We want a toy quadcopter with a WiFi camera for our web shop. It's for first-time pilots in living rooms and gardens, with the picture on their phone. It will sell at €69, so the aircraft can cost us €20 at the factory gate; the transmitter, phone holder and charger are separate. Plan on 30,000 a year. The listing will say 168 g ready to fly, 3.7 V, 19 W in hover and 0.19 h (about 11 minutes) a charge. It must take the flight pack we already stock as a spare: 50 x 30 x 9 mm, 25 g, 1,000 mAh, with an XT30 plug. The pilot tilts the view from the transmitter, from level to at least 40° down, and has to see at dusk which end is the front.

Returns are what kill us in this category. It ships ready to fly in our 400 x 400 x 150 mm carton (inside), and has to survive a 0.8 m drop in it. Beginners will fly it flat into a wall at 1 m/s, and the blades mustn't be what hits first. They'll also drop it in: a level landing at 0.6 m/s with the motors off shouldn't hit anything solid, and the camera should stay 40 mm off the floor even then. Propellers, and whatever takes the knocks, must be replaceable at home with small cross-head screwdrivers, without soldering. A blocked propeller mustn't cook anything; we'll test to EN 62115.

The maker is a plastics moulder with hand assembly benches. They can't mould anything over 300 mm square, and they want two side slides in a tool at most. Tell me early if the listing numbers don't add up.

# The design

## What the listing numbers demand

At 168 g each rotor lifts 0.41 N in hover. With everything the brief asks for on board I reach about 206 g, so each drive has to hold up 0.206 × 9.81 / 4 = 0.51 N. The stock pack holds 3.7 Wh, and 19 W for 0.19 h uses nearly all of it. The rotors therefore have to be large and slow. The listing's numbers don't add up: can it say about 206 g, 26 W and at most 0.14 h, corrected once motors and propellers are worked out anew?

A wall bump at 1 m/s brings ½ × 0.206 × 1² = 103 mJ. A landing at 0.6 m/s with the motors off brings 37 mJ, plus the weight sinking through whatever travel the feet have.

## Choices that set the layout

| Choice | Taken | Rejected | Why it loses |
|---|---|---|---|
| Lift | 135 mm propellers, brushed motors, 5:1 gears | 55 mm propellers straight on the motors | Ideal power rises from 1.9 to 4.8 W a rotor; at 50% blade efficiency the cell lasts 5.8 min before motor losses |
| | | 135 mm propellers straight on the same motors | 6.5 mN·m at 0.77 mN·m/A is about 8.6 A each, 34 A in all, through a 15 A plug |
| | | Brushless motors | Six power switches a motor instead of one, against a €20 target |
| Landing | Sprung feet, 20 mm travel | Rigid legs that flex 3 mm | 0.6 m/s stopped in 3 mm is 6 g on average; in 20 mm it is 0.9 g |
| Camera | Hung on the battery door | Fixed to the belly | In the same place the case would cover 36 of the bay's 52 mm length, so the cell could not come out downward |
| Blade protection | Four separate guards | Guards moulded with the body | 347 mm square, over the maker's 300 mm |

The rotors stand 134 mm from the centre on the diagonals. Neighbours are 189.5 mm apart, so their tips pass with about 55 mm between them. Over the guards the aircraft is 347 mm square, which leaves 26 mm a side for packing.

## One drive, four times

An 8.5 x 20 mm coreless motor stands shaft down, 10.8 mm inboard of the rotor. A 12-tooth pinion drives a 60-tooth gear, module 0.3. The pinion's profile shift of 0.3 is just enough to avoid undercut at 12 teeth.

- **Torque.** Hover takes about 6.5 mN·m at 5,600 rpm. The motor gives that at 6.5 / (0.77 × 5 × 0.9) + 0.12 = 2.00 A. The controller's 2.8 A limit allows 9.3 mN·m.
- **Teeth.** 9.3 mN·m at 9 mm radius is 1.0 N. On 1.6 mm of full tooth width, with a form factor of 0.3, that is about 7 MPa.
- **Bearings.** Two bronze bushes stand 25.8 mm apart. The lower one takes about 1.2 N, or 0.25 MPa at 0.7 m/s, which is light for sintered bronze.

One moulded carrier holds the motor and both bushes, so a single tool sets the gear centres. Motor, bushes and pinion are press fits, without screws or glue. Their moulded bores therefore carry limits: 8.35 to 8.44, 3.88 to 3.95 and 0.92 to 0.98 mm.

## A body in thin shells

The lower shell carries everything: drives, battery bay, flight board, sockets and legs. At 228 mm square it fits the maker's tools, with two slides for the hinge lugs. The upper shell stops 98.4 mm out, and each pod has its own cover, so one cover tool serves four places. The skins are 0.8 mm thick. Cross ribs and a spine carry each leg's load to the shell walls and the bay.

## Taking the knocks

With four guards at right angles, each must meet a flat wall over 45° to either side of its arm. The broad front of the rim runs to about 47°, and stands 11 mm outside the blade tips. If the rim ended there, a chair leg or a hand could pass between two guards and reach a blade. So a hoop 4 mm wide carries it right round the propeller, on two more spokes. That adds 14 g in all, and still leaves 32 mm between neighbours.

Each foot slides on a plunger against a 0.1 N/mm spring. The four store 4 × ½ × 0.101 × (20.5² − 0.5²) = 85 mJ. The landing needs 37 mJ, plus 0.206 × 9.81 × 20 = 40 mJ of sinking weight.

A skid under each pod keeps knocks off the main gear. Moulded with the lower shell, a broken one would cost the whole shell, so each is a separate piece on two screws, at the cost of another tool.

## Camera, battery and wires

The lens block turns between the cheeks of the case. It weighs under 2 g, less than 5 mm off its axis, so gravity asks under 0.1 mN·m of a servo rated at 5 mN·m. The notch sits 3 mm off centre because the servo needs the wider cheek.

The door swings on a pin at the rear and is caught at the front by a sprung bow with two hooks. Load on the door draws the hooks further on to their sill. A foam pad holds the cell against the bay's roof.

Full throttle draws about 11 A through the 15 A battery plug. Each motor has its own 3 A plug, and a comb keeps its wires off the screw bosses. The small slide switch cannot carry motor current, so it works a transistor that feeds logic and camera, and the motor drivers drop out with them. Lamps under the arms are blue in front and red behind.

## Materials and processes

| Pieces | Material | Process |
|---|---|---|
| Shells, pod covers, guards, legs, skids, propellers | PP, tough in knocks and light | Injection moulded |
| Carrier, pinion | PA6, stiffer than PP beside a warm motor | Injection moulded |
| Main gear, sole | Acetal, which slides well | Injection moulded |
| Door, camera case, lens block | ABS, which takes adhesive and moulds closely | Injection moulded |
| Lamp lens | PC | Injection moulded |
| Rotor shaft | Stainless steel 304 | Headed, drilled, tapped, knurled, ground |
| Foot spring | Stainless steel 304 | Coiled |
| Flight and lamp boards | FR4 | Etched and populated |
| Foam pad | Foam | Die-cut |

Motors, bushes, servo, image sensor, video module, cell, connectors, switch and screws are bought. At 30,000 sets a year the moulds pay, and most draw straight. The leg and the sole, like the lower shell, use the two slides allowed.

## Building and mending

Gears are meshed on the bench, where they can be seen. Lamps, switch and sockets go into the lower shell, then the drives and the flight board. The upper shell closes over them, then the covers with their guards, then the propellers. Cell, camera door, legs and skids follow from below.

A propeller or a leg comes off with one screw, a skid with two. A guard needs four: propeller, two in the cover and its own. A motor change also opens the upper shell.

## Check against the brief

Motors and propellers with enough thrust, guard bars, lamps that show from above, stiffer foot springs and a cover for the battery plug are not in the model yet, and hold up its release.

- **168 g: missed.** Body mouldings with skids 59, drives and propellers 45, guards 31, legs 16, cell 25, camera 12, electronics 11 and screws 7 make about 206 g. Guards and feet cost 47 g, and I keep them because returns matter more. The listed weight stays open until you answer.
- **3.7 V and the stock pack: met on size,** 50 x 30 x 9 mm in a bay of 52 x 32 x 10.1 mm, with an XT30 socket. Please tell us what current your pack is rated for: these motors draw 11 A, and a safe thrust reserve would take about 20 A.
- **19 W: missed.** Each motor needs 2,930 rad/s × 0.00077 V·s + 2.00 A × 0.4 Ω = 3.06 V, so hover takes 4 × 3.06 × 2.00 = 24.5 W, and about 26 W with the camera.
- **0.19 h: missed.** 3.7 Wh / 26 W = 0.14 h, about 8½ minutes at most, as that empties the cell. The listing should change.
- **Lens to 40° down: met,** level to 45°.
- **Picture on the phone: not shown.** The WiFi module is aboard; its link and app have to be proved.
- **Front visible at dusk: shown only from below.** Lamp colours differ, but the lenses face down inside their bezels, so the lamps must be made to show from above too; brightness to be tested.
- **Carton: met,** 347 x 347 x 133 mm with the feet fully out.
- **0.8 m carton drop:** to be tested.
- **Wall at 1 m/s:** the guards touch a flat wall first; their strength is to be tested. A chair leg or a hand that comes in level between two guards meets a rim too. From above or below a finger can still reach a blade: the guard needs bars there, which aren't in the model yet.
- **Landing at 0.6 m/s: not surely met, even level at 206 g.** It takes 77 of 85 mJ, and springs 10% soft store only 76, so they need a higher rate. As drawn they suffice up to 206 × 85 / 77, about 227 g; the weight with new motors, propellers and guard bars must be checked against that. On one foot, whose spring stores only 21 mJ, it can reach the stop.
- **Camera 40 mm clear: met,** 46 mm with the feet fully in.
- **Home repair: met for propellers, guards, legs and skids,** though a guard is slow.
- **EN 62115:** to be tested. A blocked rotor is held to 2.8 A, and all four stop after 0.2 s.
- **Tool limits: met,** 228 of 300 mm at the widest, and two slides at most.
- **€20: not costed.** Bought parts, moulding and assembly must be priced before release. Brushed motors, plastic gears and pieces repeated four times serve it.

A safe thrust reserve is missed. On a fresh cell the rotors reach about 6,500 rpm, and (6,500 / 5,600)² gives about 1.3 times the weight; at 3.7 V I estimate 1.1. About 2 is usual, so that a gust doesn't drop it on someone, but takes 13 mN·m at 7,900 rpm, so 3.9 A at 4.7 V a motor: 73 W in all, or about 20 A at 3.7 V through the 15 A plug. Motors and propellers have to be worked out anew, with gears, wiring and flight time. Gear wear is untested and needs an endurance run before release. The battery plug hangs in the open under the belly and still needs a cover. The leaflet must tell the owner to pull it for storage, because the switch does not isolate the cell.

design.py (build123d, millimetres) builds the pieces and their assembly, and ends with product, the parts list, where each made piece names the folder of its shop programs. Its other words: bodies: what moves as one, the first standing still; joins: how the copies of a body hold; joints: a tree, each at 0 in the pose drawn; after: joints that move first; holds_by: the pair that keeps a setting, or hand, or load; lifted: off the floor for this move; stops: copies that meet at the end of a range; couples: gears, screws, belts and cables; springs: their two ends; cables: drawn only; order: each copy with the way it comes from, and how far; show: about six seconds of the product at work; limbs: a latch, tab or flap that bends as part of its piece; yearly: how many are made in a year; spec: the ratings, loads, sizes and flows of such a product; drives: what moves each axis; tools: tool points with their payload; balances: it walks, flies, swims or balances; tolerances: datums, sizes and fits that matter, by piece. Part 1 of 3:

FILE: design.py
"""Camera quadcopter: X-shaped moulded body, four geared coreless drives, sprung legs and a tilting WiFi camera."""

import math
from bisect import bisect
from functools import cache

from build123d import *


# Heights are from the seam between the shells. Along an arm, x runs outward from the centre and y across.
SEAM = 90  # above the floor
ARMS = (-45, -135, 135, 45)  # front left, front right, rear right, rear left; the camera looks to -y
ROTOR_R = 134
DRAFT = 1
LEAST_DRAFT = 0.6
PLAY = 0.1  # between mouldings that lie in each other
TIGHT = 0.06  # press fits in plastic, on the diameter
LEAD_IN = 0.3

# Body skin
WALL = 0.8
WAIST = 32.2  # where two arms meet, along and across each
POD_R = 19
POD_TOP = 7
BELLY_Z = -17.3
RIM = ((WAIST, WAIST), (45.6, 22.7), (68.4, 16), (91, 12.8), (107, 12.1), (114, 12.6), (120, 15), (127, 18), (ROTOR_R, POD_R))  # x, half width
CROWN = ((0, 25.2), (23, 24), (44, 20.4), (65, 15.5), (85, 11.2), (108, 7.9), (125, POD_TOP), (140, POD_TOP))  # radius, height
BELLY = ((0, -BELLY_Z), (30, -BELLY_Z), (55, -BELLY_Z), (72, 17.2), (85, 16.5), (100, 14.6), (113, 12.9), (126, 12.6), (140, 12.6))  # radius, depth
FULLNESS = {1: (2, 4.5), -1: (2.9, 6.5)}  # of the sections of arm and pod, above and below the seam; 2 is an ellipse
POD_BLEND = (106, 132)  # where the arm's section turns into the pod's
RIM_LEAN = 0.06  # leans the skin in from the seam, for draft
FAN_LENGTH = 60  # over which the sections swing from the mitre between two arms to square across one
SECTION_STEP = 3.2
COVER_X = 98.5  # joint between upper shell and pod cover

# Thread-forming screws
SCREW_D, SCREW_HEAD, SCREW_PILOT, SCREW_CLEAR, SCREW_BOSS = 1.7, 3.2, 1.35, 1.9, 3.6
SMALL_D, SMALL_HEAD, SMALL_PILOT, SMALL_CLEAR, SMALL_BOSS = 1.4, 2.7, 1.1, 1.6, 3
LEG_SCREW_D, LEG_SCREW_HEAD, LEG_SCREW_PILOT, LEG_SCREW_CLEAR, LEG_SCREW_BOSS = 2.2, 4.2, 1.75, 2.4, 4.6
SCREW_L, SMALL_L, STOP_SCREW_L, LEG_SCREW_L = 6, 4, 3, 8
FLANGE_D, FLANGE_T, SMALL_PITCH = 5.5, 0.4, 0.5  # of the small screw with a washer head
TIP_ROOM = 0.6  # under a screw's tip

# Shells and pod cover
BODY_VENTS = ((64.3, 9.9, 15.6), (68.6, 10.1, 14.9), (72.9, 10.6, 14.1), (77.1, 11.2, 13.5))  # x, from y, to y
BODY_VENT_W = 2.2
POD_VENTS = ((116, 7.9, 11), (120.1, 8.5, 12.7), (124.2, 10.2, 14.8))
POD_VENT_W = 1.9
ARM_SCREW_X, ARM_SCREW_Y, ARM_SCREW_Z = 93.5, 8.7, -2
ARM_WELL_D = 4.2
SPIGOT = 0.8  # of the upper shell's bosses in the lower shell's
TAIL_X, TAIL_WELL_D = 106, 3.7  # screw through the carrier's tail into the cover
NOSE_X, NOSE_SCREW_Z, NOSE_WELL_D, NOSE_SPIGOT = 152, -1.5, 2.9, 0.5
EAR_X, EAR_R, EAR_UP, EAR_DOWN = 150.8, 4.7, 3.9, 2.8
HUMP_R, HUMP_TAIL_R, HUMP_L, HUMP_TOP, HUMP_EDGE, HUMP_DRAFT = 7.4, 5.4, 30, 14.4, 1.5, 2
HUMP_RIDGE = ((97, 3.6), (105, 7.6), (112, 11), (122, 13.8), (ROTOR_R, HUMP_TOP), (144, 14))  # x, height
HUMP_SLOT_Y, HUMP_SLOT_L, HUMP_SLOT_W = 4.7, 3.4, 1.1
RING_R, RING_Z, RING_EDGE = 15.8, -15, 1.6  # gear housing under each pod
RING_TAIL_R = 7.4  # round the motor
SKID_R, SKID_WALL, SKID_Z, SKID_RAIL, SKID_CORNER = 12.2, 1.3, -40, 2.4, 3.2
SKID_POST, SKID_HEEL = 6.2, 1.8  # width of the three posts; radius at the rail's ends
SKID_ROOT = (1, 3)  # the posts swell into the flange; the windows' upper corners stay square for the core
SKID_FLANGE_R, SKID_FLANGE_T, SKID_SCREW = 15.5, 1.2, 9.9  # two screws, this far along and across from the rotor's axis, hold it under the gear housing
PINION_HOLE_D = 6
RIB = 0.7
RIM_TABS, TAB_H, TAB_INSET = (54, 83), 1.2, (1.15, 2.5)  # ribs that stand over the seam and line up the upper shell
FLOOR_RIB_X, FLOOR_RIB_Z, LEG_RIB_Z = 66, -13.5, -10.5
COMB_X, COMB_W, COMB_SLOT_Y, COMB_SLOT_Z, MOTOR_WIRE = 100, 10.5, 3.5, -3, 1.1  # holds a motor's wires clear of the bosses
LAMP_X, BEZEL_D, BEZEL_BORE, BEZEL_Z, BEZEL_TILT = 89.5, 12, 8.4, -17.9, 13
LAMP_SEAT_Z, LAMP_SCREW_X = -12.5, 80.5

# Battery bay, door, flight board, switch and sockets
BAY_W, BAY_L, BAY_TOP, BAY_CORNER = 32, 52, -6, 2
BAY_WINDOW, BAY_WINDOW_Y = (20, 13), 12
CELL_W, CELL_L, CELL_T, CELL_PLAY = 30, 50, 9, 0.6  # a 903048 cell with its protection board
CELL_PAD_W, CELL_PAD_PITCH = 4, 20
CHANNEL_L, CHANNEL_W, CHANNEL_Y, CHANNEL_TOP, CELL_WIRE = 8, 4.8, 23, -8, 1.8  # takes the cell's lead out beside the door
FOAM, FOAM_T, FOAM_CORNER = (24, 9), 1.5, 1  # the cell squeezes it by a quarter
DOOR_T, DOOR_GAP, DOOR_OPEN = 1.2, 0.3, 95
DOOR_RIB_X, DOOR_RIB_T, DOOR_RIB_H, HEEL_L = 4.2, 1.4, 2.5, 5  # the ribs end in heels, which meet the belly when the door is open
HINGE_Y, HINGE_Z, HINGE_R, HINGE_PIN_D, HINGE_PIN_L, KNUCKLE_W, HINGE_LUG_W = BAY_L / 2 + 2, -19.2, 1.8, 1.5, 16, 10, 2.8
SILL_Y, SILL_Z, SILL_W, SILL_LEAD_IN, SILL_RIB_Z = -34, -13.8, 2, 1, -10  # the belly's edge on which the door's hooks rest
CATCH_W, CATCH_T, CATCH_Y, CATCH_Z, CATCH_R = 16, 1.2, -29.8, -3.5, 2.1  # a bow of this width and wall, with its bend about y, z
HOOK_GRIP, HOOK_GAP, HOOK_RAMP = 1, 0.4, 4.5  # square hooks; they dip by 0.33 as they leave the sill
HOOK_Z = SILL_Z + HOOK_GAP
TAB_W, TAB_Y, CATCH_SWING = 8, -42.5, 8  # the tab lies between belly and camera; about 5 N on its end free the hooks
BOARD_SIZE, BOARD_T, BOARD_CORNER, BOARD_PITCH, BOARD_Z = 44, 1, 3, 37, 2.5
BOARD_HOLE, DAMPER_BORE, DAMPER_D, DAMPER_FLANGE, DAMPER_SQUEEZE = 4, 2.5, 6.5, 1.2, 0.15  # rubber grommet 4 x 2.5 x 1
POST_SEAT_Z = BOARD_Z - DAMPER_FLANGE + DAMPER_SQUEEZE
POST_TOP = BOARD_Z + BOARD_T + DAMPER_FLANGE - DAMPER_SQUEEZE  # the screw's head stops here
POST_CORE_D, POST_CORE_TOP = 1.6, -4  # cored out from the belly
SPRUE_D, SPRUE_Y = 2.4, -24.4
SWITCH_L, SWITCH_W, SWITCH_H, SWITCH_LEVER, SWITCH_KNOB, SWITCH_TRAVEL = 8.6, 4.4, 4.5, 4, (2, 1.5), 2
SWITCH_Y, SWITCH_Z = 43.2, -1  # middle of its face
SWITCH_RIBS, SWITCH_GAP = (2.9, 4.8), 0.4
POWER_SOCKET, POWER_AT, POWER_PITCH = (5.2, 10.2, 9.5), (-25.5, 0), 5  # XT30; it looks down, beside the bay
POWER_WALL, POWER_DEPTH, POWER_GRIP, POWER_KEY, POWER_CUP = 0.7, 5, 7.5, 1.5, (2.4, 3)
POWER_TOP = BELLY_Z + WALL + POWER_SOCKET[2]
CLAMP_AT = (POWER_AT[0] + (POWER_SOCKET[0] + SMALL_BOSS) / 2, POWER_AT[1])  # the screw whose head holds the socket in its well
CAMERA_SOCKET, CAMERA_SOCKET_AT, CAMERA_SOCKET_Z, CAMERA_PITCH, LUG_T = (4.2, 7.4, 5.6), (24.5, 3), -17, 1.25, 1
CAMERA_LUG_Y = (CAMERA_SOCKET[0] + CAMERA_SOCKET[1]) / 2  # from the socket's middle
CAMERA_SEAT_Z = CAMERA_SOCKET_Z + CAMERA_SOCKET[2] - LUG_T
SOCKET_SCREW_AT = (CAMERA_SOCKET_AT[0], CAMERA_SOCKET_AT[1] - CAMERA_LUG_Y)
PLUG_WALL, PLUG_DEPTH, PLUG_GRIP = 0.6, 3.4, 2.5
PH, XH, PICOBLADE = (2, 1.95, 4.5, 6), (2.5, 2.45, 5.75, 7), (1.25, 1.5, 3.2, 4.2)  # top-entry headers: pitch, pin to end, width, height
MOTOR_HEADER, LAMP_HEADER = (18.1, 10), (18.9, 2.8)
ANTENNA_D, ANTENNA_L, ANTENNA_RISE, ANTENNA_TURN = 0.8, 31, 4, -45
CAMERA_HEADER, SWITCH_HEADER, POWER_PADS, ANTENNA_PAD = (6.5, -17.6), (-9, 17.6), ((6, 18), (10.5, 18)), (-11, -17)

MODULE, PINION_TEETH, GEAR_TEETH, TOOTH_SHIFT, BACKLASH, PRESSURE_ANGLE = 0.3, 12, 60, 0.3, 0.05, 20
CENTRES = MODULE * (PINION_TEETH + GEAR_TEETH) / 2
MOTOR_D, MOTOR_L, MOTOR_SHAFT, MOTOR_SHAFT_L, MOTOR_NOSE, MOTOR_Z = 8.5, 20, 1, 5, 3, -11.8  # coreless motor 8.5 x 20, shaft down
PINION_Z, PINION_H, PINION_BORE = -17, 3.8, 0.96  # the motor's maker asks for 0.03 to 0.05 under the shaft
GEAR_Z, GEAR_H, GEAR_RIM_R, GEAR_WEB, GEAR_HOLES, GEAR_HOLE_D = -16.2, 2, 7.8, 0.9, 6, 3.6
GEAR_HUB_D, GEAR_HUB_Z, GEAR_THRUST_D = 5.2, -19, 3.6
TOOTH_LEAD_IN = 0.4  # on the ends that slide into mesh
BUSH_BORE, BUSH_D, BUSH_L = 2, 4, 2.5
TUBE_D, TUBE_BORE, TUBE_Z, TUBE_TOP = 5.6, 3.3, -13.4, 14.9
END_PLAY = 0.2
SHAFT_D, SHAFT_END_D, SHAFT_HEX, SHAFT_TOP = 1.96, 1.8, 2.9, 22.7
HUB_SCREW_D, HUB_SCREW_L, HUB_SCREW_PITCH, HUB_SCREW_Z, HUB_TAP_DEPTH, HUB_DRILL_DEPTH = 1.6, 5, 0.35, 24.5, 4, 5
DECK_Z, DECK_T, DECK_W, WING_Y, SOCKET_WALL, SOCKET_TOP, SOCKET_LAND, WEB_H = -5, 1, 4.6, 13, 0.8, 0, 2.9, 3.5
SOCKET_BORE = 8.42  # straight over the land and drafted above it: it grips the can over 6.7 mm
PINION_BAND, BUSH_BAND, SOCKET_BAND = (-0.04, 0.02), (-0.06, 0.01), (-0.07, 0.02)  # limits of the moulded bores that hold by their press fit alone

# Propeller
PROP_D, HUB_D, HUB_TOP, HUB_WELL_D = 135, 6.4, 28.4, 3.5
BLADE_LEAD, BLADE_TIP_CORNER = 6, 3
BLADE_TRAIL = ((2.5, BLADE_LEAD), (12, 11.8), (PROP_D / 2, 8))  # radius, width behind the spar line
BLADE_TWIST = ((0, 27.9, 0, 0), (5, 27.6, 7, 0.3), (12, 26.6, 18, 1), (20, 25.6, 19, 1.1), (32, 25, 17.5, 1), (45, 24.8, 16, 0.9), (58, 24.7, 15, 0.8), (70, 24.6, 14, 0.7))  # radius, height, pitch angle, camber
BLADE_T = ((0, 1.3), (20, 1), (70, 0.8))  # radius, thickness
BLADE_CREST, BLADE_HALF_CHORD = 2, 8.5  # of the camber
SPAR_Z, SPAR_R, SPAR_T = 22.4, 24, 0.9
PROP_POSE = (2, -3, 0, -1)

# Guard, about the rotor's axis
GUARD_R, GUARD_TOP, GUARD_RIM_T, GUARD_CORNER, GUARD_ARCH = 78.5, 27, 1.8, 12, 9
GUARD_PLATE_R, GUARD_Z, GUARD_PLATE_TOP, GUARD_WALL = 13.8, 7.1, 10.9, 0.8
GUARD_UPPER = ((46, GUARD_PLATE_TOP), (64, 14.8), (73.2, GUARD_TOP))  # radius, height: the arc in which the spokes sweep up
GUARD_UNDER = ((46, GUARD_Z), (66.5, 11.8), (77.5, GUARD_TOP - GUARD_RIM_T))
SPOKE_W, SPOKE_X, SPOKE_ANGLE = 4.7, 3.5, 58.5
REAR_SPOKE_ANGLE, HOOP_W = 120, 4  # two more spokes and a hoop carry the rim right round the propeller
PEG_Y, PEG_MARK_D, PEG_MARK = 10.6, 3.8, 0.15
PEG_D, PEG_Z, PEG_LAND_Z, GUARD_PLATE_WALL = 3, 1.1, 4, 1.4  # two hollow pegs locate it in the pod cover, and one takes a screw from inside
PEG_END = PEG_Z + 0.3  # short of the socket's end, so that the screw draws the guard on to its seats

# Leg and sole
LEG_HALF, LEG_WALL, LEG_NOSE = 5.2, 0.9, 4.4
LEG_ROOT_WALL, LEG_ROOT_L = 1.6, 42  # the wall thickens toward the root
LEG_TOP = -17.6
LEG_BACK = ((16.5, 52.4), (25, 61), (33, 67), (42.5, 72), (53, 75.6), (66, 78.4), (77, 80), (86, 81.2))  # depth under the seam, x
LEG_SLOPES = (1.15, 0.13)
LEG_EDGE = ((36.5, -22.5), (40.3, -27), (47, -30.6), (53, -35), (58.8, -41.8), (64.6, -53.5), (68.4, -66), (70.6, -77), (71.9, -85))  # x, height
LEG_SCREW_X, LEG_PEG_X, LEG_PEG_D, LEG_PEG_H, LEG_FLOOR_Z, LEG_ROOT_DRAFT = 43, 50, 2.6, 3, -19.5, 11
FLARE = ((-84.5, 86.3, 10.5), (-81.7, 84.6, 9), (-78.8, 82, 6.8), (-76, 79, 4.2))  # height, toe, half width
FLARE_X = 73  # where it is widest
SHIN_X, SHIN_LEAN = 76.2, 10  # where the plunger's axis meets the floor, and its lean
SOLE_T, SOLE_BLOCK, SOLE_BLOCK_TOP, COLLAR_D, COLLAR_TOP = 1.2, (7.2, 6), 4.6, 5.8, 9.6
SOLE_HEEL, SOLE_TOE, SOLE_HALF, SOLE_RIM, SOLE_RECESS, SPRING_SPIGOT = 72, 86, 10.2, 1, 0.3, (4.2, 2)
SOLE_UP, SOLE_DOWN = 5, 15  # travel from where it is drawn; the aircraft's weight takes the first 4.5 of the 20
SPRING_D, SPRING_WIRE, SPRING_COILS, SPRING_L, SPRING_FREE = 5.4, 0.32, 7, 11, 26.5  # 0.1 N/mm: the four take a landing at 0.65 m/s
CHEEK = ((-3.6, 7.5), (-1.2, 9.6), (-1, 24.5), (1.9, 24.5))  # x, z of the sole's two runners
RUNNER_T, RUNNER_Y, RAIL_X, RAIL_Y, RAIL_TOP = 0.75, 3.5, 2.3, 3.25, 14  # the runners bear on a rail at each side of the leg's foot
PLUNGER, PLUNGER_PLAY, PLUNGER_FLAT, SHELF_T = 3.4, 0.2, 1.4, 1.5
GUIDE_L, GUIDE_D, GUIDE_BACK, GUIDE_TAIL = 8, 5.7, 4.2, 13  # the plunger bears in its shelf, 22 above the foot of the rails
GUIDE_Z = COLLAR_TOP + SPRING_L
STOP_Z = GUIDE_Z + GUIDE_L + SMALL_HEAD / 2 + SOLE_DOWN
PLUNGER_TOP = STOP_Z + 1.8
FLARE_Z = -SEAM + SOLE_T + SOLE_UP * math.cos(math.radians(SHIN_LEAN))

# Camera
CASE_W, CASE_FRONT, CASE_REAR, CASE_TOP, CASE_SPLIT, CASE_BOTTOM = 33, -39.5, 10, -20, -27.5, -39
CASE_KEEL = ((-27, CASE_BOTTOM), (CASE_REAR + 1, -31.6))  # y, height: the underside rises to the rear
CASE_WALL, CASE_CORNER, CASE_EDGE, CASE_CROWN = 1, 3, 2.2, 1.1  # roof and keel fall by the crown toward each side
LENS_X, TILT_Y, TILT_POSE, TILT_DOWN = 3, -34.5, 15, 45
NOTCH_W, NOTCH_Y, NOTCH_EDGE, BROW_Z, CHIN_Z, CHEEK_Y = 10.8, -35.6, 0.7, -21.3, -36, -31.5
BLOCK_W, BLOCK_R, BLOCK_REACH, BLOCK_FACE = 10.2, 6, 8.3, 8.8
LENS_D = 5
TRUNNION_D, TRUNNION_L = 3, 2
SENSOR, SENSOR_L, RIBBON_SLOT, BLOCK_PEG_AT, BLOCK_PEG_D, BLOCK_PEG_L = 6.5, 5, (3.6, 1.4), (3.3, 2.6), 1.2, 2
SERVO, SERVO_AXIS, SERVO_SHAFT_D, SERVO_FLATS, SERVO_SHAFT_L = (11.8, 13.5, 6.2), 3.1, 3, 2.2, 3
SERVO_X = LENS_X - NOTCH_W / 2 - CASE_WALL - 2 * PLAY  # its face
SERVO_RIBS = (-12, -7)
VIDEO_BOARD, VIDEO_Y, VIDEO_HOLES, CHEEK_SCREW, CASE_SCREW_Z = (26, 26, 0.8), -8.5, ((-10.3, -18.5), (10.3, 0)), (10.8, -25), -28.5
MOUNT_X, MOUNT_Y, MOUNT_PAD = 6.5, -15, (6, 20)
VIDEO_FRONT = VIDEO_Y - VIDEO_BOARD[1] / 2
LEAD_Y, LEAD_HOLE_D, SERVO_LEAD_X = -18, 2.6, -5
LEAD_CLAMP, LEAD_CLAMP_X, LEAD_CLAMP_GAP = (0.9, 4.5), 14, 0.5  # a rib of each half grips the lead's 0.6 cores

# Lamps
LENS_FLANGE_D, LENS_WALL, LENS_Z = 10, 1, -15.6
STRIP_X, STRIP_W, STRIP_T, STRIP_CORNER, STRIP_LEADS = (73.5, 94.5), 8, 0.8, 1, (75.5, 1.7)

LOW = (Align.CENTER, Align.CENTER, Align.MIN)
HIGH = (Align.CENTER, Align.CENTER, Align.MAX)


def tan(degrees):
    return math.tan(math.radians(degrees))


def both(x, y):
    return [(x, y), (x, -y)]


def pin(d, root, tip, slope=DRAFT, mode=Mode.ADD):
    """A round boss, or the hole that a core pin leaves: d across at the height tip, and wider by its draft toward root."""
    radii = (d / 2 + abs(tip - root) * tan(slope), d / 2)[:: 1 if root < tip else -1]
    with Locations(Location((0, 0, min(root, tip)), (0, 0, 37))):
        if slope:
            Cone(*radii, abs(tip - root), align=LOW, mode=mode)
        else:
            Cylinder(d / 2, abs(tip - root), align=LOW, mode=mode)


def walls(part):
    return [face for face in part.faces() if abs(face.normal_at().Z) < 1e-6]


def pad(length, width, root, tip, corner=0, slope=DRAFT, mode=Mode.ADD):
    """A rib, block or pocket: length x width at the height tip, and wider by its draft toward root."""
    grow = abs(tip - root) * tan(slope)
    with BuildPart() as block:
        with BuildSketch(Plane((0, 0, root), (1, 0, 0), (0, 0, tip - root))):
            Rectangle(length + 2 * grow, width + 2 * grow)
        extrude(amount=abs(tip - root))
        if slope:
            draft(walls(block), Plane((0, 0, root), (1, 0, 0), (0, 0, tip - root)), slope)
        if corner:
            fillet([edge for edge in block.edges() if abs((edge % 0).Z) > 0.5], corner)
    add(block.part, mode=mode)


@cache
def sampled(points, start, end):
    line = Edge.make_spline([Vector(p) for p in points], [Vector(1, s).normalized() for s in (start, end)])
    return [(p.X, p.Y) for p in (line @ (k / 400) for k in range(401))]


def along(points, x, start=0, end=0):
    """The smooth curve through points, with these slopes at its ends, at x."""
    line = sampled(points, start, end)
    k = min(max(bisect(line, (x,)), 1), len(line) - 1)
    (x0, y0), (x1, y1) = line[k - 1], line[k]
    return y0 + (y1 - y0) * (x - x0) / (x1 - x0)


def rim(x, inset=0):
    """The point of the seam's outline at x along an arm, moved in square to it."""
    slope = -1 if x == WAIST else 0 if x == ROTOR_R else along(RIM, x + 0.5, -1) - along(RIM, x - 0.5, -1)
    return Vector(x, along(RIM, x, -1)) + Vector(slope, -1).normalized() * inset


def skin_section(side, x, inset):
    """Half a section of the body from the arm's spine to the rim at x, above (side 1) or below (-1) the seam."""
    spine, edge = Vector(x - WAIST * max(1 - (x - WAIST) / FAN_LENGTH, 0) ** 2, 0), rim(x, inset)
    ridge = CROWN if side > 0 else BELLY
    s = min(max((x - POD_BLEND[0]) / (POD_BLEND[1] - POD_BLEND[0]), 0), 1)
    arm, pod = FULLNESS[side]
    fullness = arm + (pod - arm) * s * s * (3 - 2 * s)
    points = []
    for k in range(13):
        t = math.sin(k * math.pi / 24)
        p = spine + (edge - spine) * t
        across = min(p.X * p.Y / (edge.X * edge.Y), 1)
        height = along(ridge, p.length) - inset * math.hypot(1, along(ridge, p.length + 0.5) - along(ridge, p.length - 0.5))
        rise = (math.sqrt(1 - across**fullness + RIM_LEAN**2) - RIM_LEAN) / (math.hypot(1, RIM_LEAN) - RIM_LEAN)
        points.append(Vector(p.X, p.Y, side * height * rise * (k < 12)))
    return Wire([Edge.make_spline(points, parameters=list(range(13))), Edge.make_line(points[-1], spine), Edge.make_line(spine, points[0])])


def sewn(halves):
    """One solid from solids that stand face to face."""
    faces = [(face, face.center()) for solid in halves for face in solid.faces()]
    outside = [face for face, at in faces if sum((at - other).length < 0.01 for _, other in faces) == 1]
    return Solid(Shell(outside)).fix().clean()


@cache
def skin(side, inset, start=WAIST, end=ROTOR_R):
    """The solid under the skin, or under a surface inset from it: all four arms if it starts at the waist, else one arm along x."""
    count = round((end - start) / SECTION_STEP)
    sections = [skin_section(side, start + (end - start) * k / count if k < count else end, inset) for k in range(count + 1)]
    half = [Solid.make_loft(sections)]
    if end == ROTOR_R:
        half.append(Solid.revolve(Face(sections[-1]), -90, Axis((ROTOR_R, 0, 0), (0, 0, 1))))
    arm = half + [solid.mirror(Plane.XZ) for solid in half]
    return sewn([solid.rotate(Axis.Z, angle) for solid in arm for angle in ARMS] if start == WAIST else arm)


def teardrop(r, tail_r, length):
    """A round end of radius r at the origin, drawn out to a smaller one at -length."""
    sin = (r - tail_r) / length
    cos = math.sqrt(1 - sin * sin)
    head, tail = both(-r * sin, r * cos), both(-length - tail_r * sin, tail_r * cos)
    with BuildSketch() as drop:
        with BuildLine():
            ThreePointArc(head[1], (r, 0), head[0])
            Line(head[0], tail[0])
            ThreePointArc(tail[0], (-length - tail_r, 0), tail[1])
            Line(tail[1], head[1])
        make_face()
    return drop.sketch


def on_arms():
    return Locations(*[Rot(0, 0, angle) for angle in ARMS])


def vents(rows, width):
    with BuildPart() as slots:
        with BuildSketch(Plane.XY.offset(WALL)):
            for x, y0, y1 in rows:
                with Locations(*both(x, (y0 + y1) / 2)):
                    RectangleRounded(width, y1 - y0, width / 4)
        extrude(amount=CROWN[0][1])
    return slots.part


def beyond_joint(side):
    """All that lies outboard (side 1) or inboard (-1) of the joint between upper shell and pod cover; its face leans for draft."""
    with BuildPart() as block:
        with Locations(Location((COVER_X - side * PLAY, 0, 0), (0, -side * DRAFT, 0))):
            with Locations((side * POD_R / 2, 0)):
                Box(POD_R, 2 * POD_R, 2 * POD_R)
    return block.part


def ear(side, height):
    """The knob at the pod's nose that takes a screw."""
    sunk = height / 8  # for draft
    with BuildPart() as knob:
        with BuildSketch(Plane.XZ):
            with Locations((0, -side * sunk)):
                Ellipse(EAR_R, height + sunk)
            Rectangle(EAR_R + 1, height + 1, align=(Align.MIN, Align.MIN if side > 0 else Align.MAX), mode=Mode.INTERSECT)
        revolve(axis=Axis.Z)
    return Pos(EAR_X, 0) * Rot(0, 0, 180) * knob.part


def make_upper_shell():
    with BuildPart() as bosses:
        with on_arms(), Locations(*both(ARM_SCREW_X, ARM_SCREW_Y)):
            pin(SCREW_BOSS, BELLY[0][1], -SPIGOT)
    with BuildPart() as room:
        add(skin(1, WALL, WAIST, COVER_X + 3))
        add(bosses.part, mode=Mode.SUBTRACT)
        with Locations((0, SWITCH_Y)):  # holds the switch down
            pad(RIB, 2 * SWITCH_H, CROWN[0][1], SWITCH_Z + SWITCH_W / 2, slope=LEAST_DRAFT, mode=Mode.SUBTRACT)
    with BuildPart() as shell:
        add(skin(1, 0, WAIST, COVER_X + 2))
        add(room.part, mode=Mode.SUBTRACT)
        with on_arms():
            add([beyond_joint(1), vents(BODY_VENTS, BODY_VENT_W)], mode=Mode.SUBTRACT)
            with Locations(*both(ARM_SCREW_X, ARM_SCREW_Y)):
                pin(SCREW_BOSS - PLAY, PLAY, -SPIGOT)
                pin(SCREW_PILOT, -SPIGOT, ARM_SCREW_Z + SCREW_L + TIP_ROOM, 0, Mode.SUBTRACT)
    return shell.part


def hump(inset):
    """The housing over motor and shaft tube."""
    with BuildPart() as housing:
        with BuildSketch():
            with Locations((ROTOR_R, 0)):
                add(teardrop(HUMP_R - inset, HUMP_TAIL_R - inset, HUMP_L))
        extrude(amount=HUMP_TOP + 1)
        draft(walls(housing), Plane.XY, HUMP_DRAFT)
        with BuildSketch(Plane.XZ.offset(-POD_R)):
            with BuildLine():
                ridge = Spline([(x, z - inset * (1.1 if x < ROTOR_R else 1)) for x, z in HUMP_RIDGE])
                Polyline(ridge @ 1, ((ridge @ 1).X, -1), ((ridge @ 0).X, -1), ridge @ 0)
            make_face()
        extrude(amount=2 * POD_R, mode=Mode.INTERSECT)
        fillet(housing.faces().sort_by(Axis.Z)[-1].edges(), HUMP_EDGE - inset)
    return housing.part


def make_pod_cover():
    with BuildPart() as room:
        add([skin(1, WALL, COVER_X - 3), hump(WALL)])
        with Locations((NOSE_X, 0)):
            pin(SMALL_BOSS, POD_TOP, -1, mode=Mode.SUBTRACT)
        with Locations((TAIL_X, 0)):  # root of the tail's boss
            pin(SCREW_BOSS + 2 * PLAY, HUMP_TOP, POD_TOP - WALL, mode=Mode.SUBTRACT)
        with Locations(*both(ROTOR_R, PEG_Y)):
            pin(PEG_D + 2 * (WALL + PLAY), POD_TOP, PEG_Z, mode=Mode.SUBTRACT)
        for y, reach in ((MOTOR_D / 2 - 1.2, 0), (MOTOR_D / 2 + PLAY / 2, 1.5)):  # stepped ribs hold the motor down and steady it
            with Locations(*both(ROTOR_R - CENTRES, y + HUMP_R / 4)):
                pad(RIB, HUMP_R / 2, HUMP_TOP, MOTOR_Z + MOTOR_L + PLAY / 2 - reach, mode=Mode.SUBTRACT)
    with BuildPart() as cover:
        add([skin(1, 0, COVER_X - 2), hump(0), ear(1, EAR_UP)])
        with Locations(*both(ROTOR_R, PEG_Y)):  # seats of the guard
            pin(PEG_D + 2 * (WALL + 2 * PLAY), POD_TOP - WALL, GUARD_Z)
        add([room.part, beyond_joint(-1), vents(POD_VENTS, POD_VENT_W)], mode=Mode.SUBTRACT)
        with Locations((TAIL_X, 0)):  # clamps the carrier's tail
            pin(SCREW_BOSS - 2 * PLAY, along(CROWN, TAIL_X) - WALL / 2, DECK_Z + DECK_T, LEAST_DRAFT)
            pin(SCREW_PILOT, DECK_Z, DECK_Z + SCREW_L + 2, 0, Mode.SUBTRACT)
        with Locations((NOSE_X, 0)):
            pin(SMALL_BOSS - PLAY, PLAY, -NOSE_SPIGOT)
            pin(SMALL_PILOT, -NOSE_SPIGOT, NOSE_SCREW_Z + SMALL_L + TIP_ROOM, 0, Mode.SUBTRACT)
        with Locations(*both(ROTOR_R, PEG_Y)):
            pin(PEG_D + PLAY, PEG_LAND_Z, PEG_Z, 0, Mode.SUBTRACT)
            pin(PEG_D + PLAY, GUARD_Z, PEG_LAND_Z, LEAST_DRAFT, Mode.SUBTRACT)
            pin(PEG_D + PLAY, GUARD_Z, GUARD_Z - LEAD_IN, 45, Mode.SUBTRACT)
        with BuildSketch(Plane.XY.offset(GUARD_PLATE_TOP)):
            with Locations((ROTOR_R, 0)):
                Circle(TUBE_D / 2 + 1.5 * PLAY)
            with Locations(*both(ROTOR_R, HUMP_SLOT_Y)):
                SlotOverall(HUMP_SLOT_L, HUMP_SLOT_W)
        extrude(amount=POD_TOP, mode=Mode.SUBTRACT)
    return cover.part


def gear_ring(inset):
    """The step under a pod, round gear and motor."""
    with BuildPart() as ring:
        with BuildSketch(Plane((ROTOR_R, 0, DECK_Z), (1, 0, 0), (0, 0, -1))):
            add(teardrop(RING_R + PLAY - inset, RING_TAIL_R - inset, CENTRES))
        extrude(amount=DECK_Z - RING_Z - inset)
        draft(walls(ring), Plane((0, 0, DECK_Z), z_dir=(0, 0, -1)), DRAFT)
        fillet(ring.edges().group_by(Axis.Z)[0], RING_EDGE - inset)
    return ring.part


def skid_radius(z):
    return SKID_R - (RING_Z + WALL - z) * tan(DRAFT)


def make_skid():
    """A flange, three posts and a curved rail. The rotor's axis is z."""
    top, under, heel = RING_Z, RING_Z - SKID_FLANGE_T, SKID_Z + SKID_HEEL
    with BuildPart() as windows:
        with Locations(*both(SKID_POST / 2 + SKID_R, SKID_POST / 2 + SKID_R)):
            pad(2 * SKID_R - LEAD_IN, 2 * SKID_R - LEAD_IN, top + 1, SKID_Z + SKID_RAIL, slope=LEAST_DRAFT)
        fillet(windows.edges().group_by(Axis.Z)[0], SKID_CORNER)
    with BuildPart() as cage:
        with BuildSketch(Plane.XZ):
            with BuildLine():
                foot, neck, root = (skid_radius(SKID_Z), SKID_Z), (skid_radius(under - SKID_ROOT[1]), under - SKID_ROOT[1]), (SKID_R + SKID_ROOT[0], under + PLAY)
                Polyline(root, (root[0], top), (SKID_R - SKID_WALL, top), (skid_radius(heel) - SKID_WALL, heel), (foot[0] - SKID_WALL + 2 * PLAY, SKID_Z), foot, neck)
                TangentArc(neck, root, tangent=(tan(5 * DRAFT), 1))
            make_face()
        revolve(axis=Axis.Z)
        add(windows.part, mode=Mode.SUBTRACT)
        with BuildPart():  # flange
            pin(2 * SKID_FLANGE_R, top, under)
            pin(2 * SKID_R, top, under, mode=Mode.SUBTRACT)
        with BuildSketch(Plane.XZ) as outboard:
            edge = -SKID_POST / 2
            Polygon((edge, top + 1), (edge - (top - SKID_Z) * tan(LEAST_DRAFT), SKID_Z - PLAY), (POD_R, SKID_Z - PLAY), (POD_R, top + 1), align=None)
            fillet(outboard.vertices().sort_by(Axis.X)[0], SKID_HEEL)
        extrude(amount=POD_R, both=True, mode=Mode.INTERSECT)
        with Locations(*both(SKID_SCREW, SKID_SCREW)):
            pin(SMALL_CLEAR, top, under, 0, Mode.SUBTRACT)
    return cage.part


def arm_towers():
    """What stands inside one arm of the lower shell."""
    floor = BELLY_Z - 1
    with BuildPart() as towers:
        with Locations(*both(ARM_SCREW_X, ARM_SCREW_Y + 1.5)):
            pad(ARM_WELL_D + 2 * WALL, ARM_WELL_D + 2 * WALL + 3, floor, 1, ARM_WELL_D / 2 + WALL - PLAY, LEAST_DRAFT)
        with Locations((TAIL_X, 0)):
            pin(TAIL_WELL_D + 2 * WALL, floor, DECK_Z)
        with Locations((NOSE_X, 0)):
            pin(NOSE_WELL_D + 2 * WALL, floor, 1, LEAST_DRAFT)
        with Locations(*both(ROTOR_R, WING_Y)):
            pin(SMALL_BOSS, floor, DECK_Z, LEAST_DRAFT)
        with Locations(*both(ROTOR_R, WING_Y + SMALL_BOSS)):
            pad(RIB, 2 * SMALL_BOSS, floor, DECK_Z - 1, slope=LEAST_DRAFT)
        with Locations(*both(ROTOR_R + SKID_SCREW, SKID_SCREW)):
            pin(SMALL_BOSS, floor, RING_Z - SKID_FLANGE_T + SMALL_L + TIP_ROOM + WALL)
        with Locations((LAMP_X, 0)):
            pin(LENS_FLANGE_D, floor, LAMP_SEAT_Z)
        with Locations((LAMP_SCREW_X, 0)):
            pin(SMALL_BOSS, floor, LAMP_SEAT_Z + LENS_WALL)
        with Locations((LEG_SCREW_X, 0)):
            pin(LEG_SCREW_BOSS, floor, LEG_FLOOR_Z + LEG_SCREW_L + TIP_ROOM + WALL)
        with Locations((LEG_PEG_X, 0)):
            pin(LEG_PEG_D + 2 * WALL - PLAY, floor, LEG_TOP + LEG_PEG_H + LEAD_IN + WALL, LEG_ROOT_DRAFT)
        with Locations((LEG_SCREW_X, 0), (LEG_PEG_X, 0)):  # these ribs and the spine take the leg's loads to walls and bay
            pad(RIB, 2 * WAIST, floor, LEG_RIB_Z, slope=LEAST_DRAFT)
        with Locations(((BOARD_PITCH / math.sqrt(2) + FLOOR_RIB_X) / 2, 0)):
            pad(FLOOR_RIB_X - BOARD_PITCH / math.sqrt(2), RIB, floor, LEG_RIB_Z, slope=LEAST_DRAFT)
        with Locations((FLOOR_RIB_X, 0)):
            pad(RIB, 2 * POD_R, floor, FLOOR_RIB_Z)
        with Locations((COMB_X, 0)):
            pad(RIB, COMB_W, floor, 0, slope=LEAST_DRAFT)
        with Locations(*both(COMB_X, COMB_SLOT_Y)):
            pad(3 * RIB, MOTOR_WIRE, 0, COMB_SLOT_Z, mode=Mode.SUBTRACT)
        with Locations(*rim_tabs(TAB_INSET[1] / 2)):
            pad(RIB, TAB_INSET[1], floor, 1, slope=LEAST_DRAFT)
    return towers.part


def rim_tabs(inset):
    places = []
    for x in RIM_TABS:
        at, inward = rim(x, inset), rim(x, 1) - rim(x)
        places += [Location((at.X, side * at.Y), side * math.degrees(math.atan2(inward.X, -inward.Y))) for side in (1, -1)]
    return places


def arm_fittings():
    """What stands out under one arm: gear ring, nose ear, lamp bezel and the leg's seat."""
    with BuildPart() as bezel:
        with Locations((LAMP_X, 0)):
            pin(BEZEL_D - 2 * PLAY, LAMP_SEAT_Z, BEZEL_Z - 3)
        split(bisect_by=Plane((LAMP_X, 0, BEZEL_Z), z_dir=(-tan(BEZEL_TILT), 0, 1)))
        fillet(bezel.edges().sort_by(Axis.Z)[0], 2 * LEAD_IN)
    with BuildPart() as fittings:
        add([gear_ring(0), ear(-1, EAR_DOWN), bezel.part])
        with Locations(((LEG_EDGE[0][0] + LEG_BACK[0][1]) / 2, 0)):
            pad(LEG_BACK[0][1] - LEG_EDGE[0][0], 2 * LEG_HALF, BELLY_Z + WALL, LEG_TOP, 2)
    return fittings.part


def arm_holes():
    """Wells, pilots and openings in one arm of the lower shell."""
    below = BEZEL_Z - 4
    with BuildPart() as holes:
        for places, well, seat, clear in (
            (both(ARM_SCREW_X, ARM_SCREW_Y), ARM_WELL_D, ARM_SCREW_Z, SCREW_CLEAR),
            ([(TAIL_X, 0)], TAIL_WELL_D, DECK_Z - DECK_T, SCREW_CLEAR),
            ([(NOSE_X, 0)], NOSE_WELL_D, NOSE_SCREW_Z, SMALL_CLEAR),
        ):
            with Locations(*places):
                pin(well, below, seat, LEAST_DRAFT)
                pin(clear, seat, seat + 2, 0)
        with Locations(*both(ARM_SCREW_X, ARM_SCREW_Y)):
            pin(SCREW_BOSS + 2 * PLAY, 1, -SPIGOT)
        with Locations((NOSE_X, 0)):
            pin(SMALL_BOSS + PLAY, 1, -NOSE_SPIGOT)
        with Locations(*both(ROTOR_R, WING_Y)):
            pin(SMALL_PILOT, DECK_Z + 1, DECK_Z - SMALL_L - 1, 0)
        with Locations(*both(ROTOR_R + SKID_SCREW, SKID_SCREW)):
            pin(SMALL_PILOT, below, RING_Z - SKID_FLANGE_T + SMALL_L + TIP_ROOM, 0)
        with Locations((LAMP_X, 0)):
            pin(BEZEL_BORE, below, LAMP_SEAT_Z + 1, LEAST_DRAFT)
        with Locations((LAMP_SCREW_X, 0)):
            pin(SMALL_PILOT, LAMP_SEAT_Z + 2, LAMP_SEAT_Z + LENS_WALL + STRIP_T - SMALL_L - TIP_ROOM, 0)
        with Locations((LEG_SCREW_X, 0)):
            pin(LEG_SCREW_PILOT, below, LEG_FLOOR_Z + LEG_SCREW_L + TIP_ROOM, 0)
        with Locations((LEG_PEG_X, 0)):
            pin(LEG_PEG_D, LEG_TOP - 1, LEG_TOP + LEG_PEG_H + LEAD_IN, LEG_ROOT_DRAFT)
        with Locations((ROTOR_R, 0)):
            pin(2 * skid_radius(below), RING_Z + WALL, below)
        with Locations((ROTOR_R - CENTRES, 0)):
            pin(PINION_HOLE_D, RING_Z + WALL + 1, RING_Z - 1, 0)
    return holes.part


def lead_channel(wall):
    """The groove in the belly through which the cell's lead leaves the bay."""
    with BuildPart() as channel:
        with Locations(((BAY_CORNER - BAY_W - CHANNEL_L) / 2, CHANNEL_Y)):
            pad(CHANNEL_L + BAY_CORNER + 2 * wall, CHANNEL_W + 2 * wall, BELLY_Z - 1, CHANNEL_TOP + wall, 1 + wall)
    return channel.part


def catch_opening():
    """The gap in the belly for the door's catch; the bay's front wall bridges it and stops the door."""
    floor, stop, wall = BELLY_Z - 1, BELLY_Z + DOOR_T, -BAY_L / 2 - WALL - 4 * PLAY
    edge = SILL_Z - SILL_LEAD_IN
    with BuildPart() as opening:
        with BuildSketch(Plane.YZ):
            Polygon((1 - BAY_L / 2, floor), (1 - BAY_L / 2, stop), (wall, stop), (wall, HOOK_Z), (SILL_Y, HOOK_Z), (SILL_Y, edge), (SILL_Y + (floor - edge) * tan(30), floor), align=None)
        extrude(amount=CATCH_W / 2 + DOOR_GAP, both=True)
    return opening.part


def board_posts():
    """A ribbed seat under each grommet, and a spigot through it on which the screw stops."""
    floor = BELLY_Z - 1
    with BuildPart() as posts:
        with GridLocations(BOARD_PITCH, BOARD_PITCH, 2, 2):
            pin(SMALL_BOSS + 2 * PLAY, floor, POST_SEAT_Z, LEAST_DRAFT)
            pad(FLANGE_D, RIB, floor, POST_SEAT_Z, slope=LEAST_DRAFT)
            pad(RIB, FLANGE_D, floor, POST_SEAT_Z, slope=LEAST_DRAFT)
            pin(DAMPER_BORE, POST_SEAT_Z, POST_TOP, LEAST_DRAFT)
    return posts.part


def switch_notch():
    with BuildPart() as notch:
        with Locations((0, SWITCH_Y + SWITCH_LEVER / 2 + LEAD_IN)):
            pad(SWITCH_KNOB[0] + SWITCH_TRAVEL + 2 * SWITCH_GAP, SWITCH_LEVER, 1, SWITCH_Z - SWITCH_KNOB[1] / 2 - SWITCH_GAP)
    return notch.part


def hinge_lug(x, width, reach):
    """A lug round the door's hinge pin that runs up to the height reach."""
    lean = (reach - HINGE_Z) * tan(2 * DRAFT)
    with BuildPart() as lug:
        with BuildSketch(Plane.YZ.offset(x)):
            with BuildLine():
                arc = CenterArc((HINGE_Y, HINGE_Z), HINGE_R, 180, 180)
                Polyline(arc @ 1, (HINGE_Y + HINGE_R + lean, reach), (HINGE_Y - HINGE_R - lean, reach), arc @ 0)
            make_face()
        extrude(amount=width, both=True)
        with Locations((x, HINGE_Y)):
            pad(width, 4 * HINGE_R, reach, HINGE_Z - 2 * HINGE_R, slope=LEAST_DRAFT, mode=Mode.INTERSECT)
    return lug.part


def make_lower_shell():
    floor, roof = BELLY_Z - 1, BAY_TOP + WALL
    lug_x, sill_half, sill_front = (HINGE_PIN_L - HINGE_LUG_W) / 2, CATCH_W / 2 + DOOR_GAP + WALL, SILL_Y - SILL_W
    well = [size + 2 * PLAY for size in POWER_SOCKET[:2]]
    with BuildPart() as middle:
        pad(BAY_W + 2 * WALL, BAY_L + 2 * WALL, floor, roof, BAY_CORNER + WALL)
        add([lead_channel(WALL), board_posts()])
        with Locations((0, SPRUE_Y)):  # what is left of the sprue, clear of the board
            pin(SPRUE_D, BAY_TOP, POST_TOP)
        with Locations((0, (sill_front - BAY_L / 2) / 2)):  # the sill, in a frame of ribs
            pad(2 * sill_half + 2 * RIB, -sill_front - BAY_L / 2 + 2 * RIB, floor, SILL_RIB_Z)
            pad(2 * sill_half, -sill_front - BAY_L / 2, SILL_RIB_Z, SILL_Z, mode=Mode.SUBTRACT)
        with Locations((0, -(BAY_L + WALL) / 2)):
            pad(BAY_W - 2 * BAY_CORNER, WALL, floor, roof)
        with Locations(POWER_AT):
            pad(*[size + 2 * (WALL + PLAY) for size in well], floor, POWER_TOP, WALL, LEAST_DRAFT)
        with Locations(CLAMP_AT):
            pin(SMALL_BOSS, floor, POWER_TOP)
        with Locations(((CLAMP_AT[0] - BAY_W / 2) / 2, CLAMP_AT[1])):
            pad(-CLAMP_AT[0] - BAY_W / 2, RIB, floor, POWER_TOP - 1)
        with Locations(SOCKET_SCREW_AT):
            pin(SMALL_BOSS, floor, CAMERA_SEAT_Z)
        with Locations(CAMERA_SOCKET_AT):
            pad(CAMERA_SOCKET[0] + 2 * (WALL + PLAY), CAMERA_SOCKET[1] + 2 * (WALL + PLAY), floor, CAMERA_SEAT_Z, WALL)
        with Locations(*[(side * x, SWITCH_Y - 1) for x in SWITCH_RIBS for side in (1, -1)]):
            pad(RIB, 2 * SWITCH_H + 1, floor, 1, slope=LEAST_DRAFT)
        with Locations((0, SWITCH_Y - SWITCH_H / 2)):
            pad(SWITCH_L + 2 * PLAY, SWITCH_H + PLAY, 2, SWITCH_Z - SWITCH_W / 2, mode=Mode.SUBTRACT)
    with BuildPart() as room:
        add(skin(-1, WALL))
        with on_arms():
            add(gear_ring(WALL))
            add(arm_towers(), mode=Mode.SUBTRACT)
        add(middle.part, mode=Mode.SUBTRACT)
    with BuildPart() as bay:
        pad(BAY_W, BAY_L, floor, BAY_TOP, BAY_CORNER)
        with GridLocations(BAY_W, CELL_PAD_PITCH, 2, 2):  # hold the cell sideways
            pad(BAY_W - CELL_W - 2 * CELL_PLAY, CELL_PAD_W, roof, BAY_TOP - CELL_T, slope=LEAST_DRAFT, mode=Mode.SUBTRACT)
        with Locations(*both(0, BAY_WINDOW_Y)):
            pad(*BAY_WINDOW, BAY_TOP - 1, roof + 1, BAY_CORNER, 0)
        add([lead_channel(0), catch_opening(), switch_notch()])
        with GridLocations(BOARD_PITCH, BOARD_PITCH, 2, 2):
            pin(SMALL_PILOT, POST_TOP, POST_TOP - SCREW_L - TIP_ROOM, 0)
            pin(POST_CORE_D, floor, POST_CORE_TOP, LEAST_DRAFT)
        with Locations(POWER_AT):  # the socket's rim stands on a lip round the plug's way in
            pad(*well, POWER_TOP, BELLY_Z + WALL, slope=LEAST_DRAFT)
            pad(*[size - 2 * POWER_WALL for size in well], floor, BELLY_Z + WALL, slope=6)
        with Locations(CLAMP_AT):
            pin(SMALL_PILOT, POWER_TOP, POWER_TOP - SCREW_L - TIP_ROOM, 0)
        with Locations(SOCKET_SCREW_AT):
            pin(SMALL_PILOT, CAMERA_SEAT_Z, CAMERA_SEAT_Z + LUG_T - SMALL_L - TIP_ROOM, 0)
        with Locations(CAMERA_SOCKET_AT):
            pad(CAMERA_SOCKET[0] + 2 * PLAY, CAMERA_SOCKET[1] + 2 * PLAY, floor, CAMERA_SEAT_Z + PLAY)
    with BuildPart() as shell:
        add(skin(-1, 0))
        with on_arms():
            add(arm_fittings())
        add([hinge_lug(side * lug_x, HINGE_LUG_W, BELLY_Z + 1.4) for side in (1, -1)])
        with Locations((0, HINGE_Y + HEEL_L - DOOR_RIB_T)):  # stops the open door
            pad(KNUCKLE_W + 1, DOOR_RIB_T, BELLY_Z + 2, HINGE_Z + HINGE_R)
        with Locations(POWER_AT):
            pad(*[size + 2 * WALL for size in well], BELLY_Z + WALL + 2 * PLAY, BELLY_Z, WALL)
        add(room.part, mode=Mode.SUBTRACT)
        with BuildPart():  # the posts stand over the seam
            add(middle.part)
            Box(BOARD_SIZE, BAY_L, POST_TOP, align=LOW, mode=Mode.INTERSECT)
        add(bay.part, mode=Mode.SUBTRACT)
        with on_arms():
            add(arm_holes(), mode=Mode.SUBTRACT)
            with Locations(*rim_tabs(sum(TAB_INSET) / 2)):
                pad(RIB - PLAY / 2, TAB_INSET[1] - TAB_INSET[0] - PLAY, -1, TAB_H)
        with Locations(Location((0, HINGE_Y, HINGE_Z), (0, 90, 0))):
            Cylinder(HINGE_PIN_D / 2 + PLAY, HINGE_PIN_L + 1, mode=Mode.SUBTRACT)
    return shell.part


def door_plate_edge():
    return BAY_L / 2 - DOOR_GAP


def catch_bow(inset):
    """The outside of the catch's bow down to its hooks, or a face inset from it; it stays inside the arc on which it passes the sill."""
    r, floor = CATCH_R - inset, BELLY_Z - bool(inset)
    front = SILL_Y + DOOR_GAP + inset
    with BuildPart() as bow:
        with BuildSketch(Plane.YZ):
            with BuildLine():
                bend = CenterArc((CATCH_Y, CATCH_Z), r, DRAFT, 170 - DRAFT)
                back = CATCH_Y + r + (CATCH_Z - floor) * tan(DRAFT)
                Polyline(bend @ 1, (front, HOOK_Z), (front - (HOOK_Z - floor) * tan(DRAFT), floor), (back, floor), bend @ 0)
            make_face()
        extrude(amount=CATCH_W, both=True)
    return bow.part


def catch_width(width, root, tip):
    with BuildPart() as flanks:
        with Locations((0, SILL_Y)):
            pad(width, 2 * CATCH_W, root, tip)
    return flanks.part


def catch_tab(inset):
    """The line of the release tab's upper face, or one inset from it: down from the bow, and forward under the belly."""
    stem, top = SILL_Y + DOOR_GAP + inset, BELLY_Z - inset
    return [(stem, HOOK_Z), (stem - PLAY, top), (TAB_Y, top)]


def door_catch():
    """A sprung bow with a square hook at each side of its release tab. The door's load draws the hooks further on to the sill."""
    front, tip, under = SILL_Y + DOOR_GAP, SILL_Y - HOOK_GRIP, BELLY_Z - CATCH_T
    with BuildPart() as catch:
        add(catch_bow(0))
        with BuildSketch(Plane.YZ.offset((TAB_W + 1) / 2), Plane.YZ.offset(-(TAB_W + 1) / 2 - CATCH_W)):
            Polygon((tip, HOOK_Z), (front + CATCH_T / 2, HOOK_Z), (front + CATCH_T, HOOK_Z + HOOK_RAMP), (tip, HOOK_Z + LEAD_IN), align=None)
        extrude(amount=CATCH_W)
        add(catch_bow(CATCH_T), mode=Mode.SUBTRACT)
        with Locations((0, CATCH_Y, HOOK_Z)):
            Box(2 * CATCH_W, CATCH_W, CATCH_W, align=(Align.CENTER, Align.MAX, Align.MAX), mode=Mode.SUBTRACT)
        add(catch_width(CATCH_W - 2 * LEAD_IN, BELLY_Z, 0), mode=Mode.INTERSECT)
        with BuildPart():
            with BuildSketch(Plane.YZ):
                Polygon(*catch_tab(0), (TAB_Y + PLAY, under), (front + CATCH_T - PLAY, under), (front + CATCH_T, HOOK_Z), align=None)
            extrude(amount=TAB_W, both=True)
            add(catch_width(TAB_W, HOOK_Z, under), mode=Mode.INTERSECT)
    return catch.part

def door_rib():
    """It stiffens the door, and ends in a heel that lies flat against the belly's stop at DOOR_OPEN."""
    face, along_face = (Vector(HINGE_Y, HINGE_Z) + Vector(run, HINGE_R).rotate(Axis.Z, -DOOR_OPEN) for run in (0, HEEL_L))
    start, low = MOUNT_Y + MOUNT_PAD[1] / 2 - 2, BELLY_Z - DOOR_RIB_H
    with BuildPart() as rib:
        with BuildSketch(Plane.YZ):
            Polygon((start, BELLY_Z), (start, low), (CASE_REAR, low), along_face - Vector(HINGE_R, 0), along_face, face, (HINGE_Y - HINGE_R, HINGE_Z), (door_plate_edge() - 1, BELLY_Z), align=None)
        extrude(amount=DOOR_RIB_T, both=True)
        pad(DOOR_RIB_T - PLAY, 2 * BAY_L, BELLY_Z, HINGE_Z - 2 * HEEL_L, slope=LEAST_DRAFT, mode=Mode.INTERSECT)
    return rib.part


def make_battery_door():  # with the camera's mount
    top, rear, bow = BELLY_Z + DOOR_T, door_plate_edge(), CATCH_Y + CATCH_R
    with BuildPart() as door:
        pad(BAY_W - 2 * DOOR_GAP, 2 * rear, top, BELLY_Z, BAY_CORNER, 0)
        with Locations((0, bow, BELLY_Z)):  # tongue, which meets the bay's front wall
            Box(CATCH_W - 2 * LEAD_IN, -bow - rear, DOOR_T, align=(Align.CENTER, Align.MIN, Align.MIN))
        add(door_catch())
        with Locations((DOOR_RIB_X, 0), (-DOOR_RIB_X, 0)):
            add(door_rib())
        with BuildSketch(Plane.YZ):  # knuckle
            with Locations((HINGE_Y, HINGE_Z)):
                Circle(HINGE_R)
            Polygon((rear - 4, BELLY_Z), (HINGE_Y - 1, HINGE_Z - HINGE_R + 0.4), (HINGE_Y, HINGE_Z + HINGE_R - PLAY), (rear, BELLY_Z), align=None)
        extrude(amount=KNUCKLE_W / 2, both=True)
        with Locations(Location((0, HINGE_Y, HINGE_Z), (0, 90, 0))):
            Cylinder((HINGE_PIN_D - TIGHT / 3) / 2, KNUCKLE_W, mode=Mode.SUBTRACT)
        with Locations((MOUNT_X, MOUNT_Y), (-MOUNT_X, MOUNT_Y)):
            pad(*MOUNT_PAD, BELLY_Z, CASE_TOP, 2)
            pad(MOUNT_PAD[0] - 2 * DOOR_T, MOUNT_PAD[1] - 2 * DOOR_T, top, CASE_TOP + DOOR_T, 1, mode=Mode.SUBTRACT)
            pin(SMALL_CLEAR, CASE_TOP, top, 0, Mode.SUBTRACT)
    return door.part


def make_lamp_lens():
    with BuildPart() as lens:
        with Locations((0, 0, LAMP_SEAT_Z)):
            Cylinder(LENS_FLANGE_D / 2, LENS_WALL, align=LOW)
        pin(BEZEL_BORE - 2 * PLAY, LAMP_SEAT_Z, LENS_Z)
        fillet(lens.edges().sort_by(Axis.Z)[0], 1.5 * LENS_WALL)
        pin(BEZEL_BORE - 2 * PLAY - 2 * LENS_WALL - PLAY, LAMP_SEAT_Z + LENS_WALL, LENS_Z + LENS_WALL + PLAY, mode=Mode.SUBTRACT)
    return lens.part


def make_lamp_board():
    """The LED sits at the origin."""
    with BuildPart() as board:
        with BuildSketch():
            with Locations((sum(STRIP_X) / 2 - LAMP_X, 0)):
                RectangleRounded(STRIP_X[1] - STRIP_X[0], STRIP_W, STRIP_CORNER)
            with Locations((LAMP_SCREW_X - LAMP_X, 0)):
                Circle(SMALL_CLEAR / 2, mode=Mode.SUBTRACT)
        extrude(amount=STRIP_T)
    return board.part


def make_flight_board():
    with BuildPart() as board:
        with BuildSketch():
            RectangleRounded(BOARD_SIZE, BOARD_SIZE, BOARD_CORNER)
            with GridLocations(BOARD_PITCH, BOARD_PITCH, 2, 2):
                Circle(BOARD_HOLE / 2, mode=Mode.SUBTRACT)
        extrude(amount=BOARD_T)
    return board.part


def make_carrier():
    """Holds motor and rotor shaft at their centre distance. The rotor's axis is z."""
    top, floor = DECK_Z + DECK_T, MOTOR_Z - SOCKET_WALL
    tail, socket_d = TAIL_X - ROTOR_R, MOTOR_D + 2 * SOCKET_WALL
    with BuildPart() as carrier:
        with BuildSketch(Plane.XY.offset(DECK_Z)):
            SlotCenterToCenter(2 * WING_Y, DECK_W, rotation=90)
            with Locations((tail / 2, 0)):
                SlotCenterToCenter(-tail, DECK_W)
        extrude(amount=DECK_T)
        for root, tube_end, socket_end in ((DECK_Z + DECK_T / 2, TUBE_Z, floor), (DECK_Z + DECK_T / 2, TUBE_TOP, SOCKET_TOP)):
            pin(TUBE_D + (tube_end < 0) * (TUBE_TOP + TUBE_Z - 2 * root) * 2 * tan(LEAST_DRAFT), root, tube_end, LEAST_DRAFT)
            with Locations((-CENTRES, 0)):
                pin(socket_d + (socket_end > root) * (2 * root - floor - SOCKET_TOP) * 2 * tan(LEAST_DRAFT), root, socket_end, LEAST_DRAFT)
        with Locations((-CENTRES / 2, 0)):  # webs
            pad(CENTRES / 2 + 1, RIB, top, top + WEB_H)
            pad(CENTRES / 2 + 1, RIB, DECK_Z, DECK_Z - WEB_H)
        with Locations(((tail + SCREW_BOSS - CENTRES) / 2, 0)):
            pad(-tail - SCREW_BOSS - CENTRES, RIB, top, top + WEB_H / 2)
        pad(RIB, 2 * (WING_Y - SMALL_HEAD), top, top + WEB_H / 2)
        with Locations((-CENTRES, 0)):
            pin(SOCKET_BORE, SOCKET_TOP, MOTOR_Z, 0, Mode.SUBTRACT)
            pin(SOCKET_BORE, SOCKET_TOP, MOTOR_Z + SOCKET_LAND, LEAST_DRAFT, Mode.SUBTRACT)
            pin(MODULE * (PINION_TEETH + 5), MOTOR_Z, floor, 0, Mode.SUBTRACT)
            pin(SOCKET_BORE, SOCKET_TOP, SOCKET_TOP - LEAD_IN, 45, Mode.SUBTRACT)
        for end, inward in ((TUBE_Z, 1), (TUBE_TOP, -1)):
            pin(BUSH_D - TIGHT, end, end + inward * BUSH_L, 0, Mode.SUBTRACT)
            pin(TUBE_BORE, end, (TUBE_Z + TUBE_TOP) / 2, LEAST_DRAFT, Mode.SUBTRACT)
            with Locations(Location((0, 0, end), (90 - 90 * inward, 0, 0))):
                Cone(BUSH_D / 2 + LEAD_IN / 2, BUSH_D / 2 - TIGHT / 2, LEAD_IN, align=LOW, mode=Mode.SUBTRACT)
        with Locations(*both(0, WING_Y)):
            pin(SMALL_CLEAR, DECK_Z, top, 0, Mode.SUBTRACT)
        with Locations((tail, 0)):
            pin(SCREW_CLEAR, DECK_Z, top, 0, Mode.SUBTRACT)
    return carrier.part


def spur_outline(teeth, shift):
    """Involute teeth, one of them on +x."""
    pitch = MODULE * teeth / 2
    base, tip, root = pitch * math.cos(math.radians(PRESSURE_ANGLE)), pitch + MODULE * (1 + shift), pitch - MODULE * (1.25 - shift)
    involute = lambda r: math.tan(a := math.acos(min(base / r, 1))) - a
    thickness = MODULE * (math.pi / 2 + 2 * shift * tan(PRESSURE_ANGLE)) - BACKLASH / 2
    half = lambda r: thickness / 2 / pitch + involute(pitch) - involute(r)
    start = max(base, root)
    radii = (start, (start + tip) / 2, tip)
    with BuildSketch() as outline:
        with BuildLine():
            for k in range(teeth):
                at = lambda r, side, k=k: (r * math.cos(a := 2 * math.pi * k / teeth + side * half(r)), r * math.sin(a))
                for side in (-1, 1):
                    ThreePointArc(*[at(r, side) for r in radii])
                    if start > root:
                        Line(at(root, side), at(start, side))
                Line(at(tip, -1), at(tip, 1))
                Line(at(root, 1), at(root, -1, k + 1))
        make_face()
    return outline.sketch


def tooth_ends(teeth, shift, end, far):
    """The blank of a wheel whose teeth are chamfered at the height end."""
    tip = MODULE * (teeth / 2 + 1 + shift)
    with BuildPart() as blank:
        pin(2 * (tip - TOOTH_LEAD_IN), far, end, 45)
    return blank.part
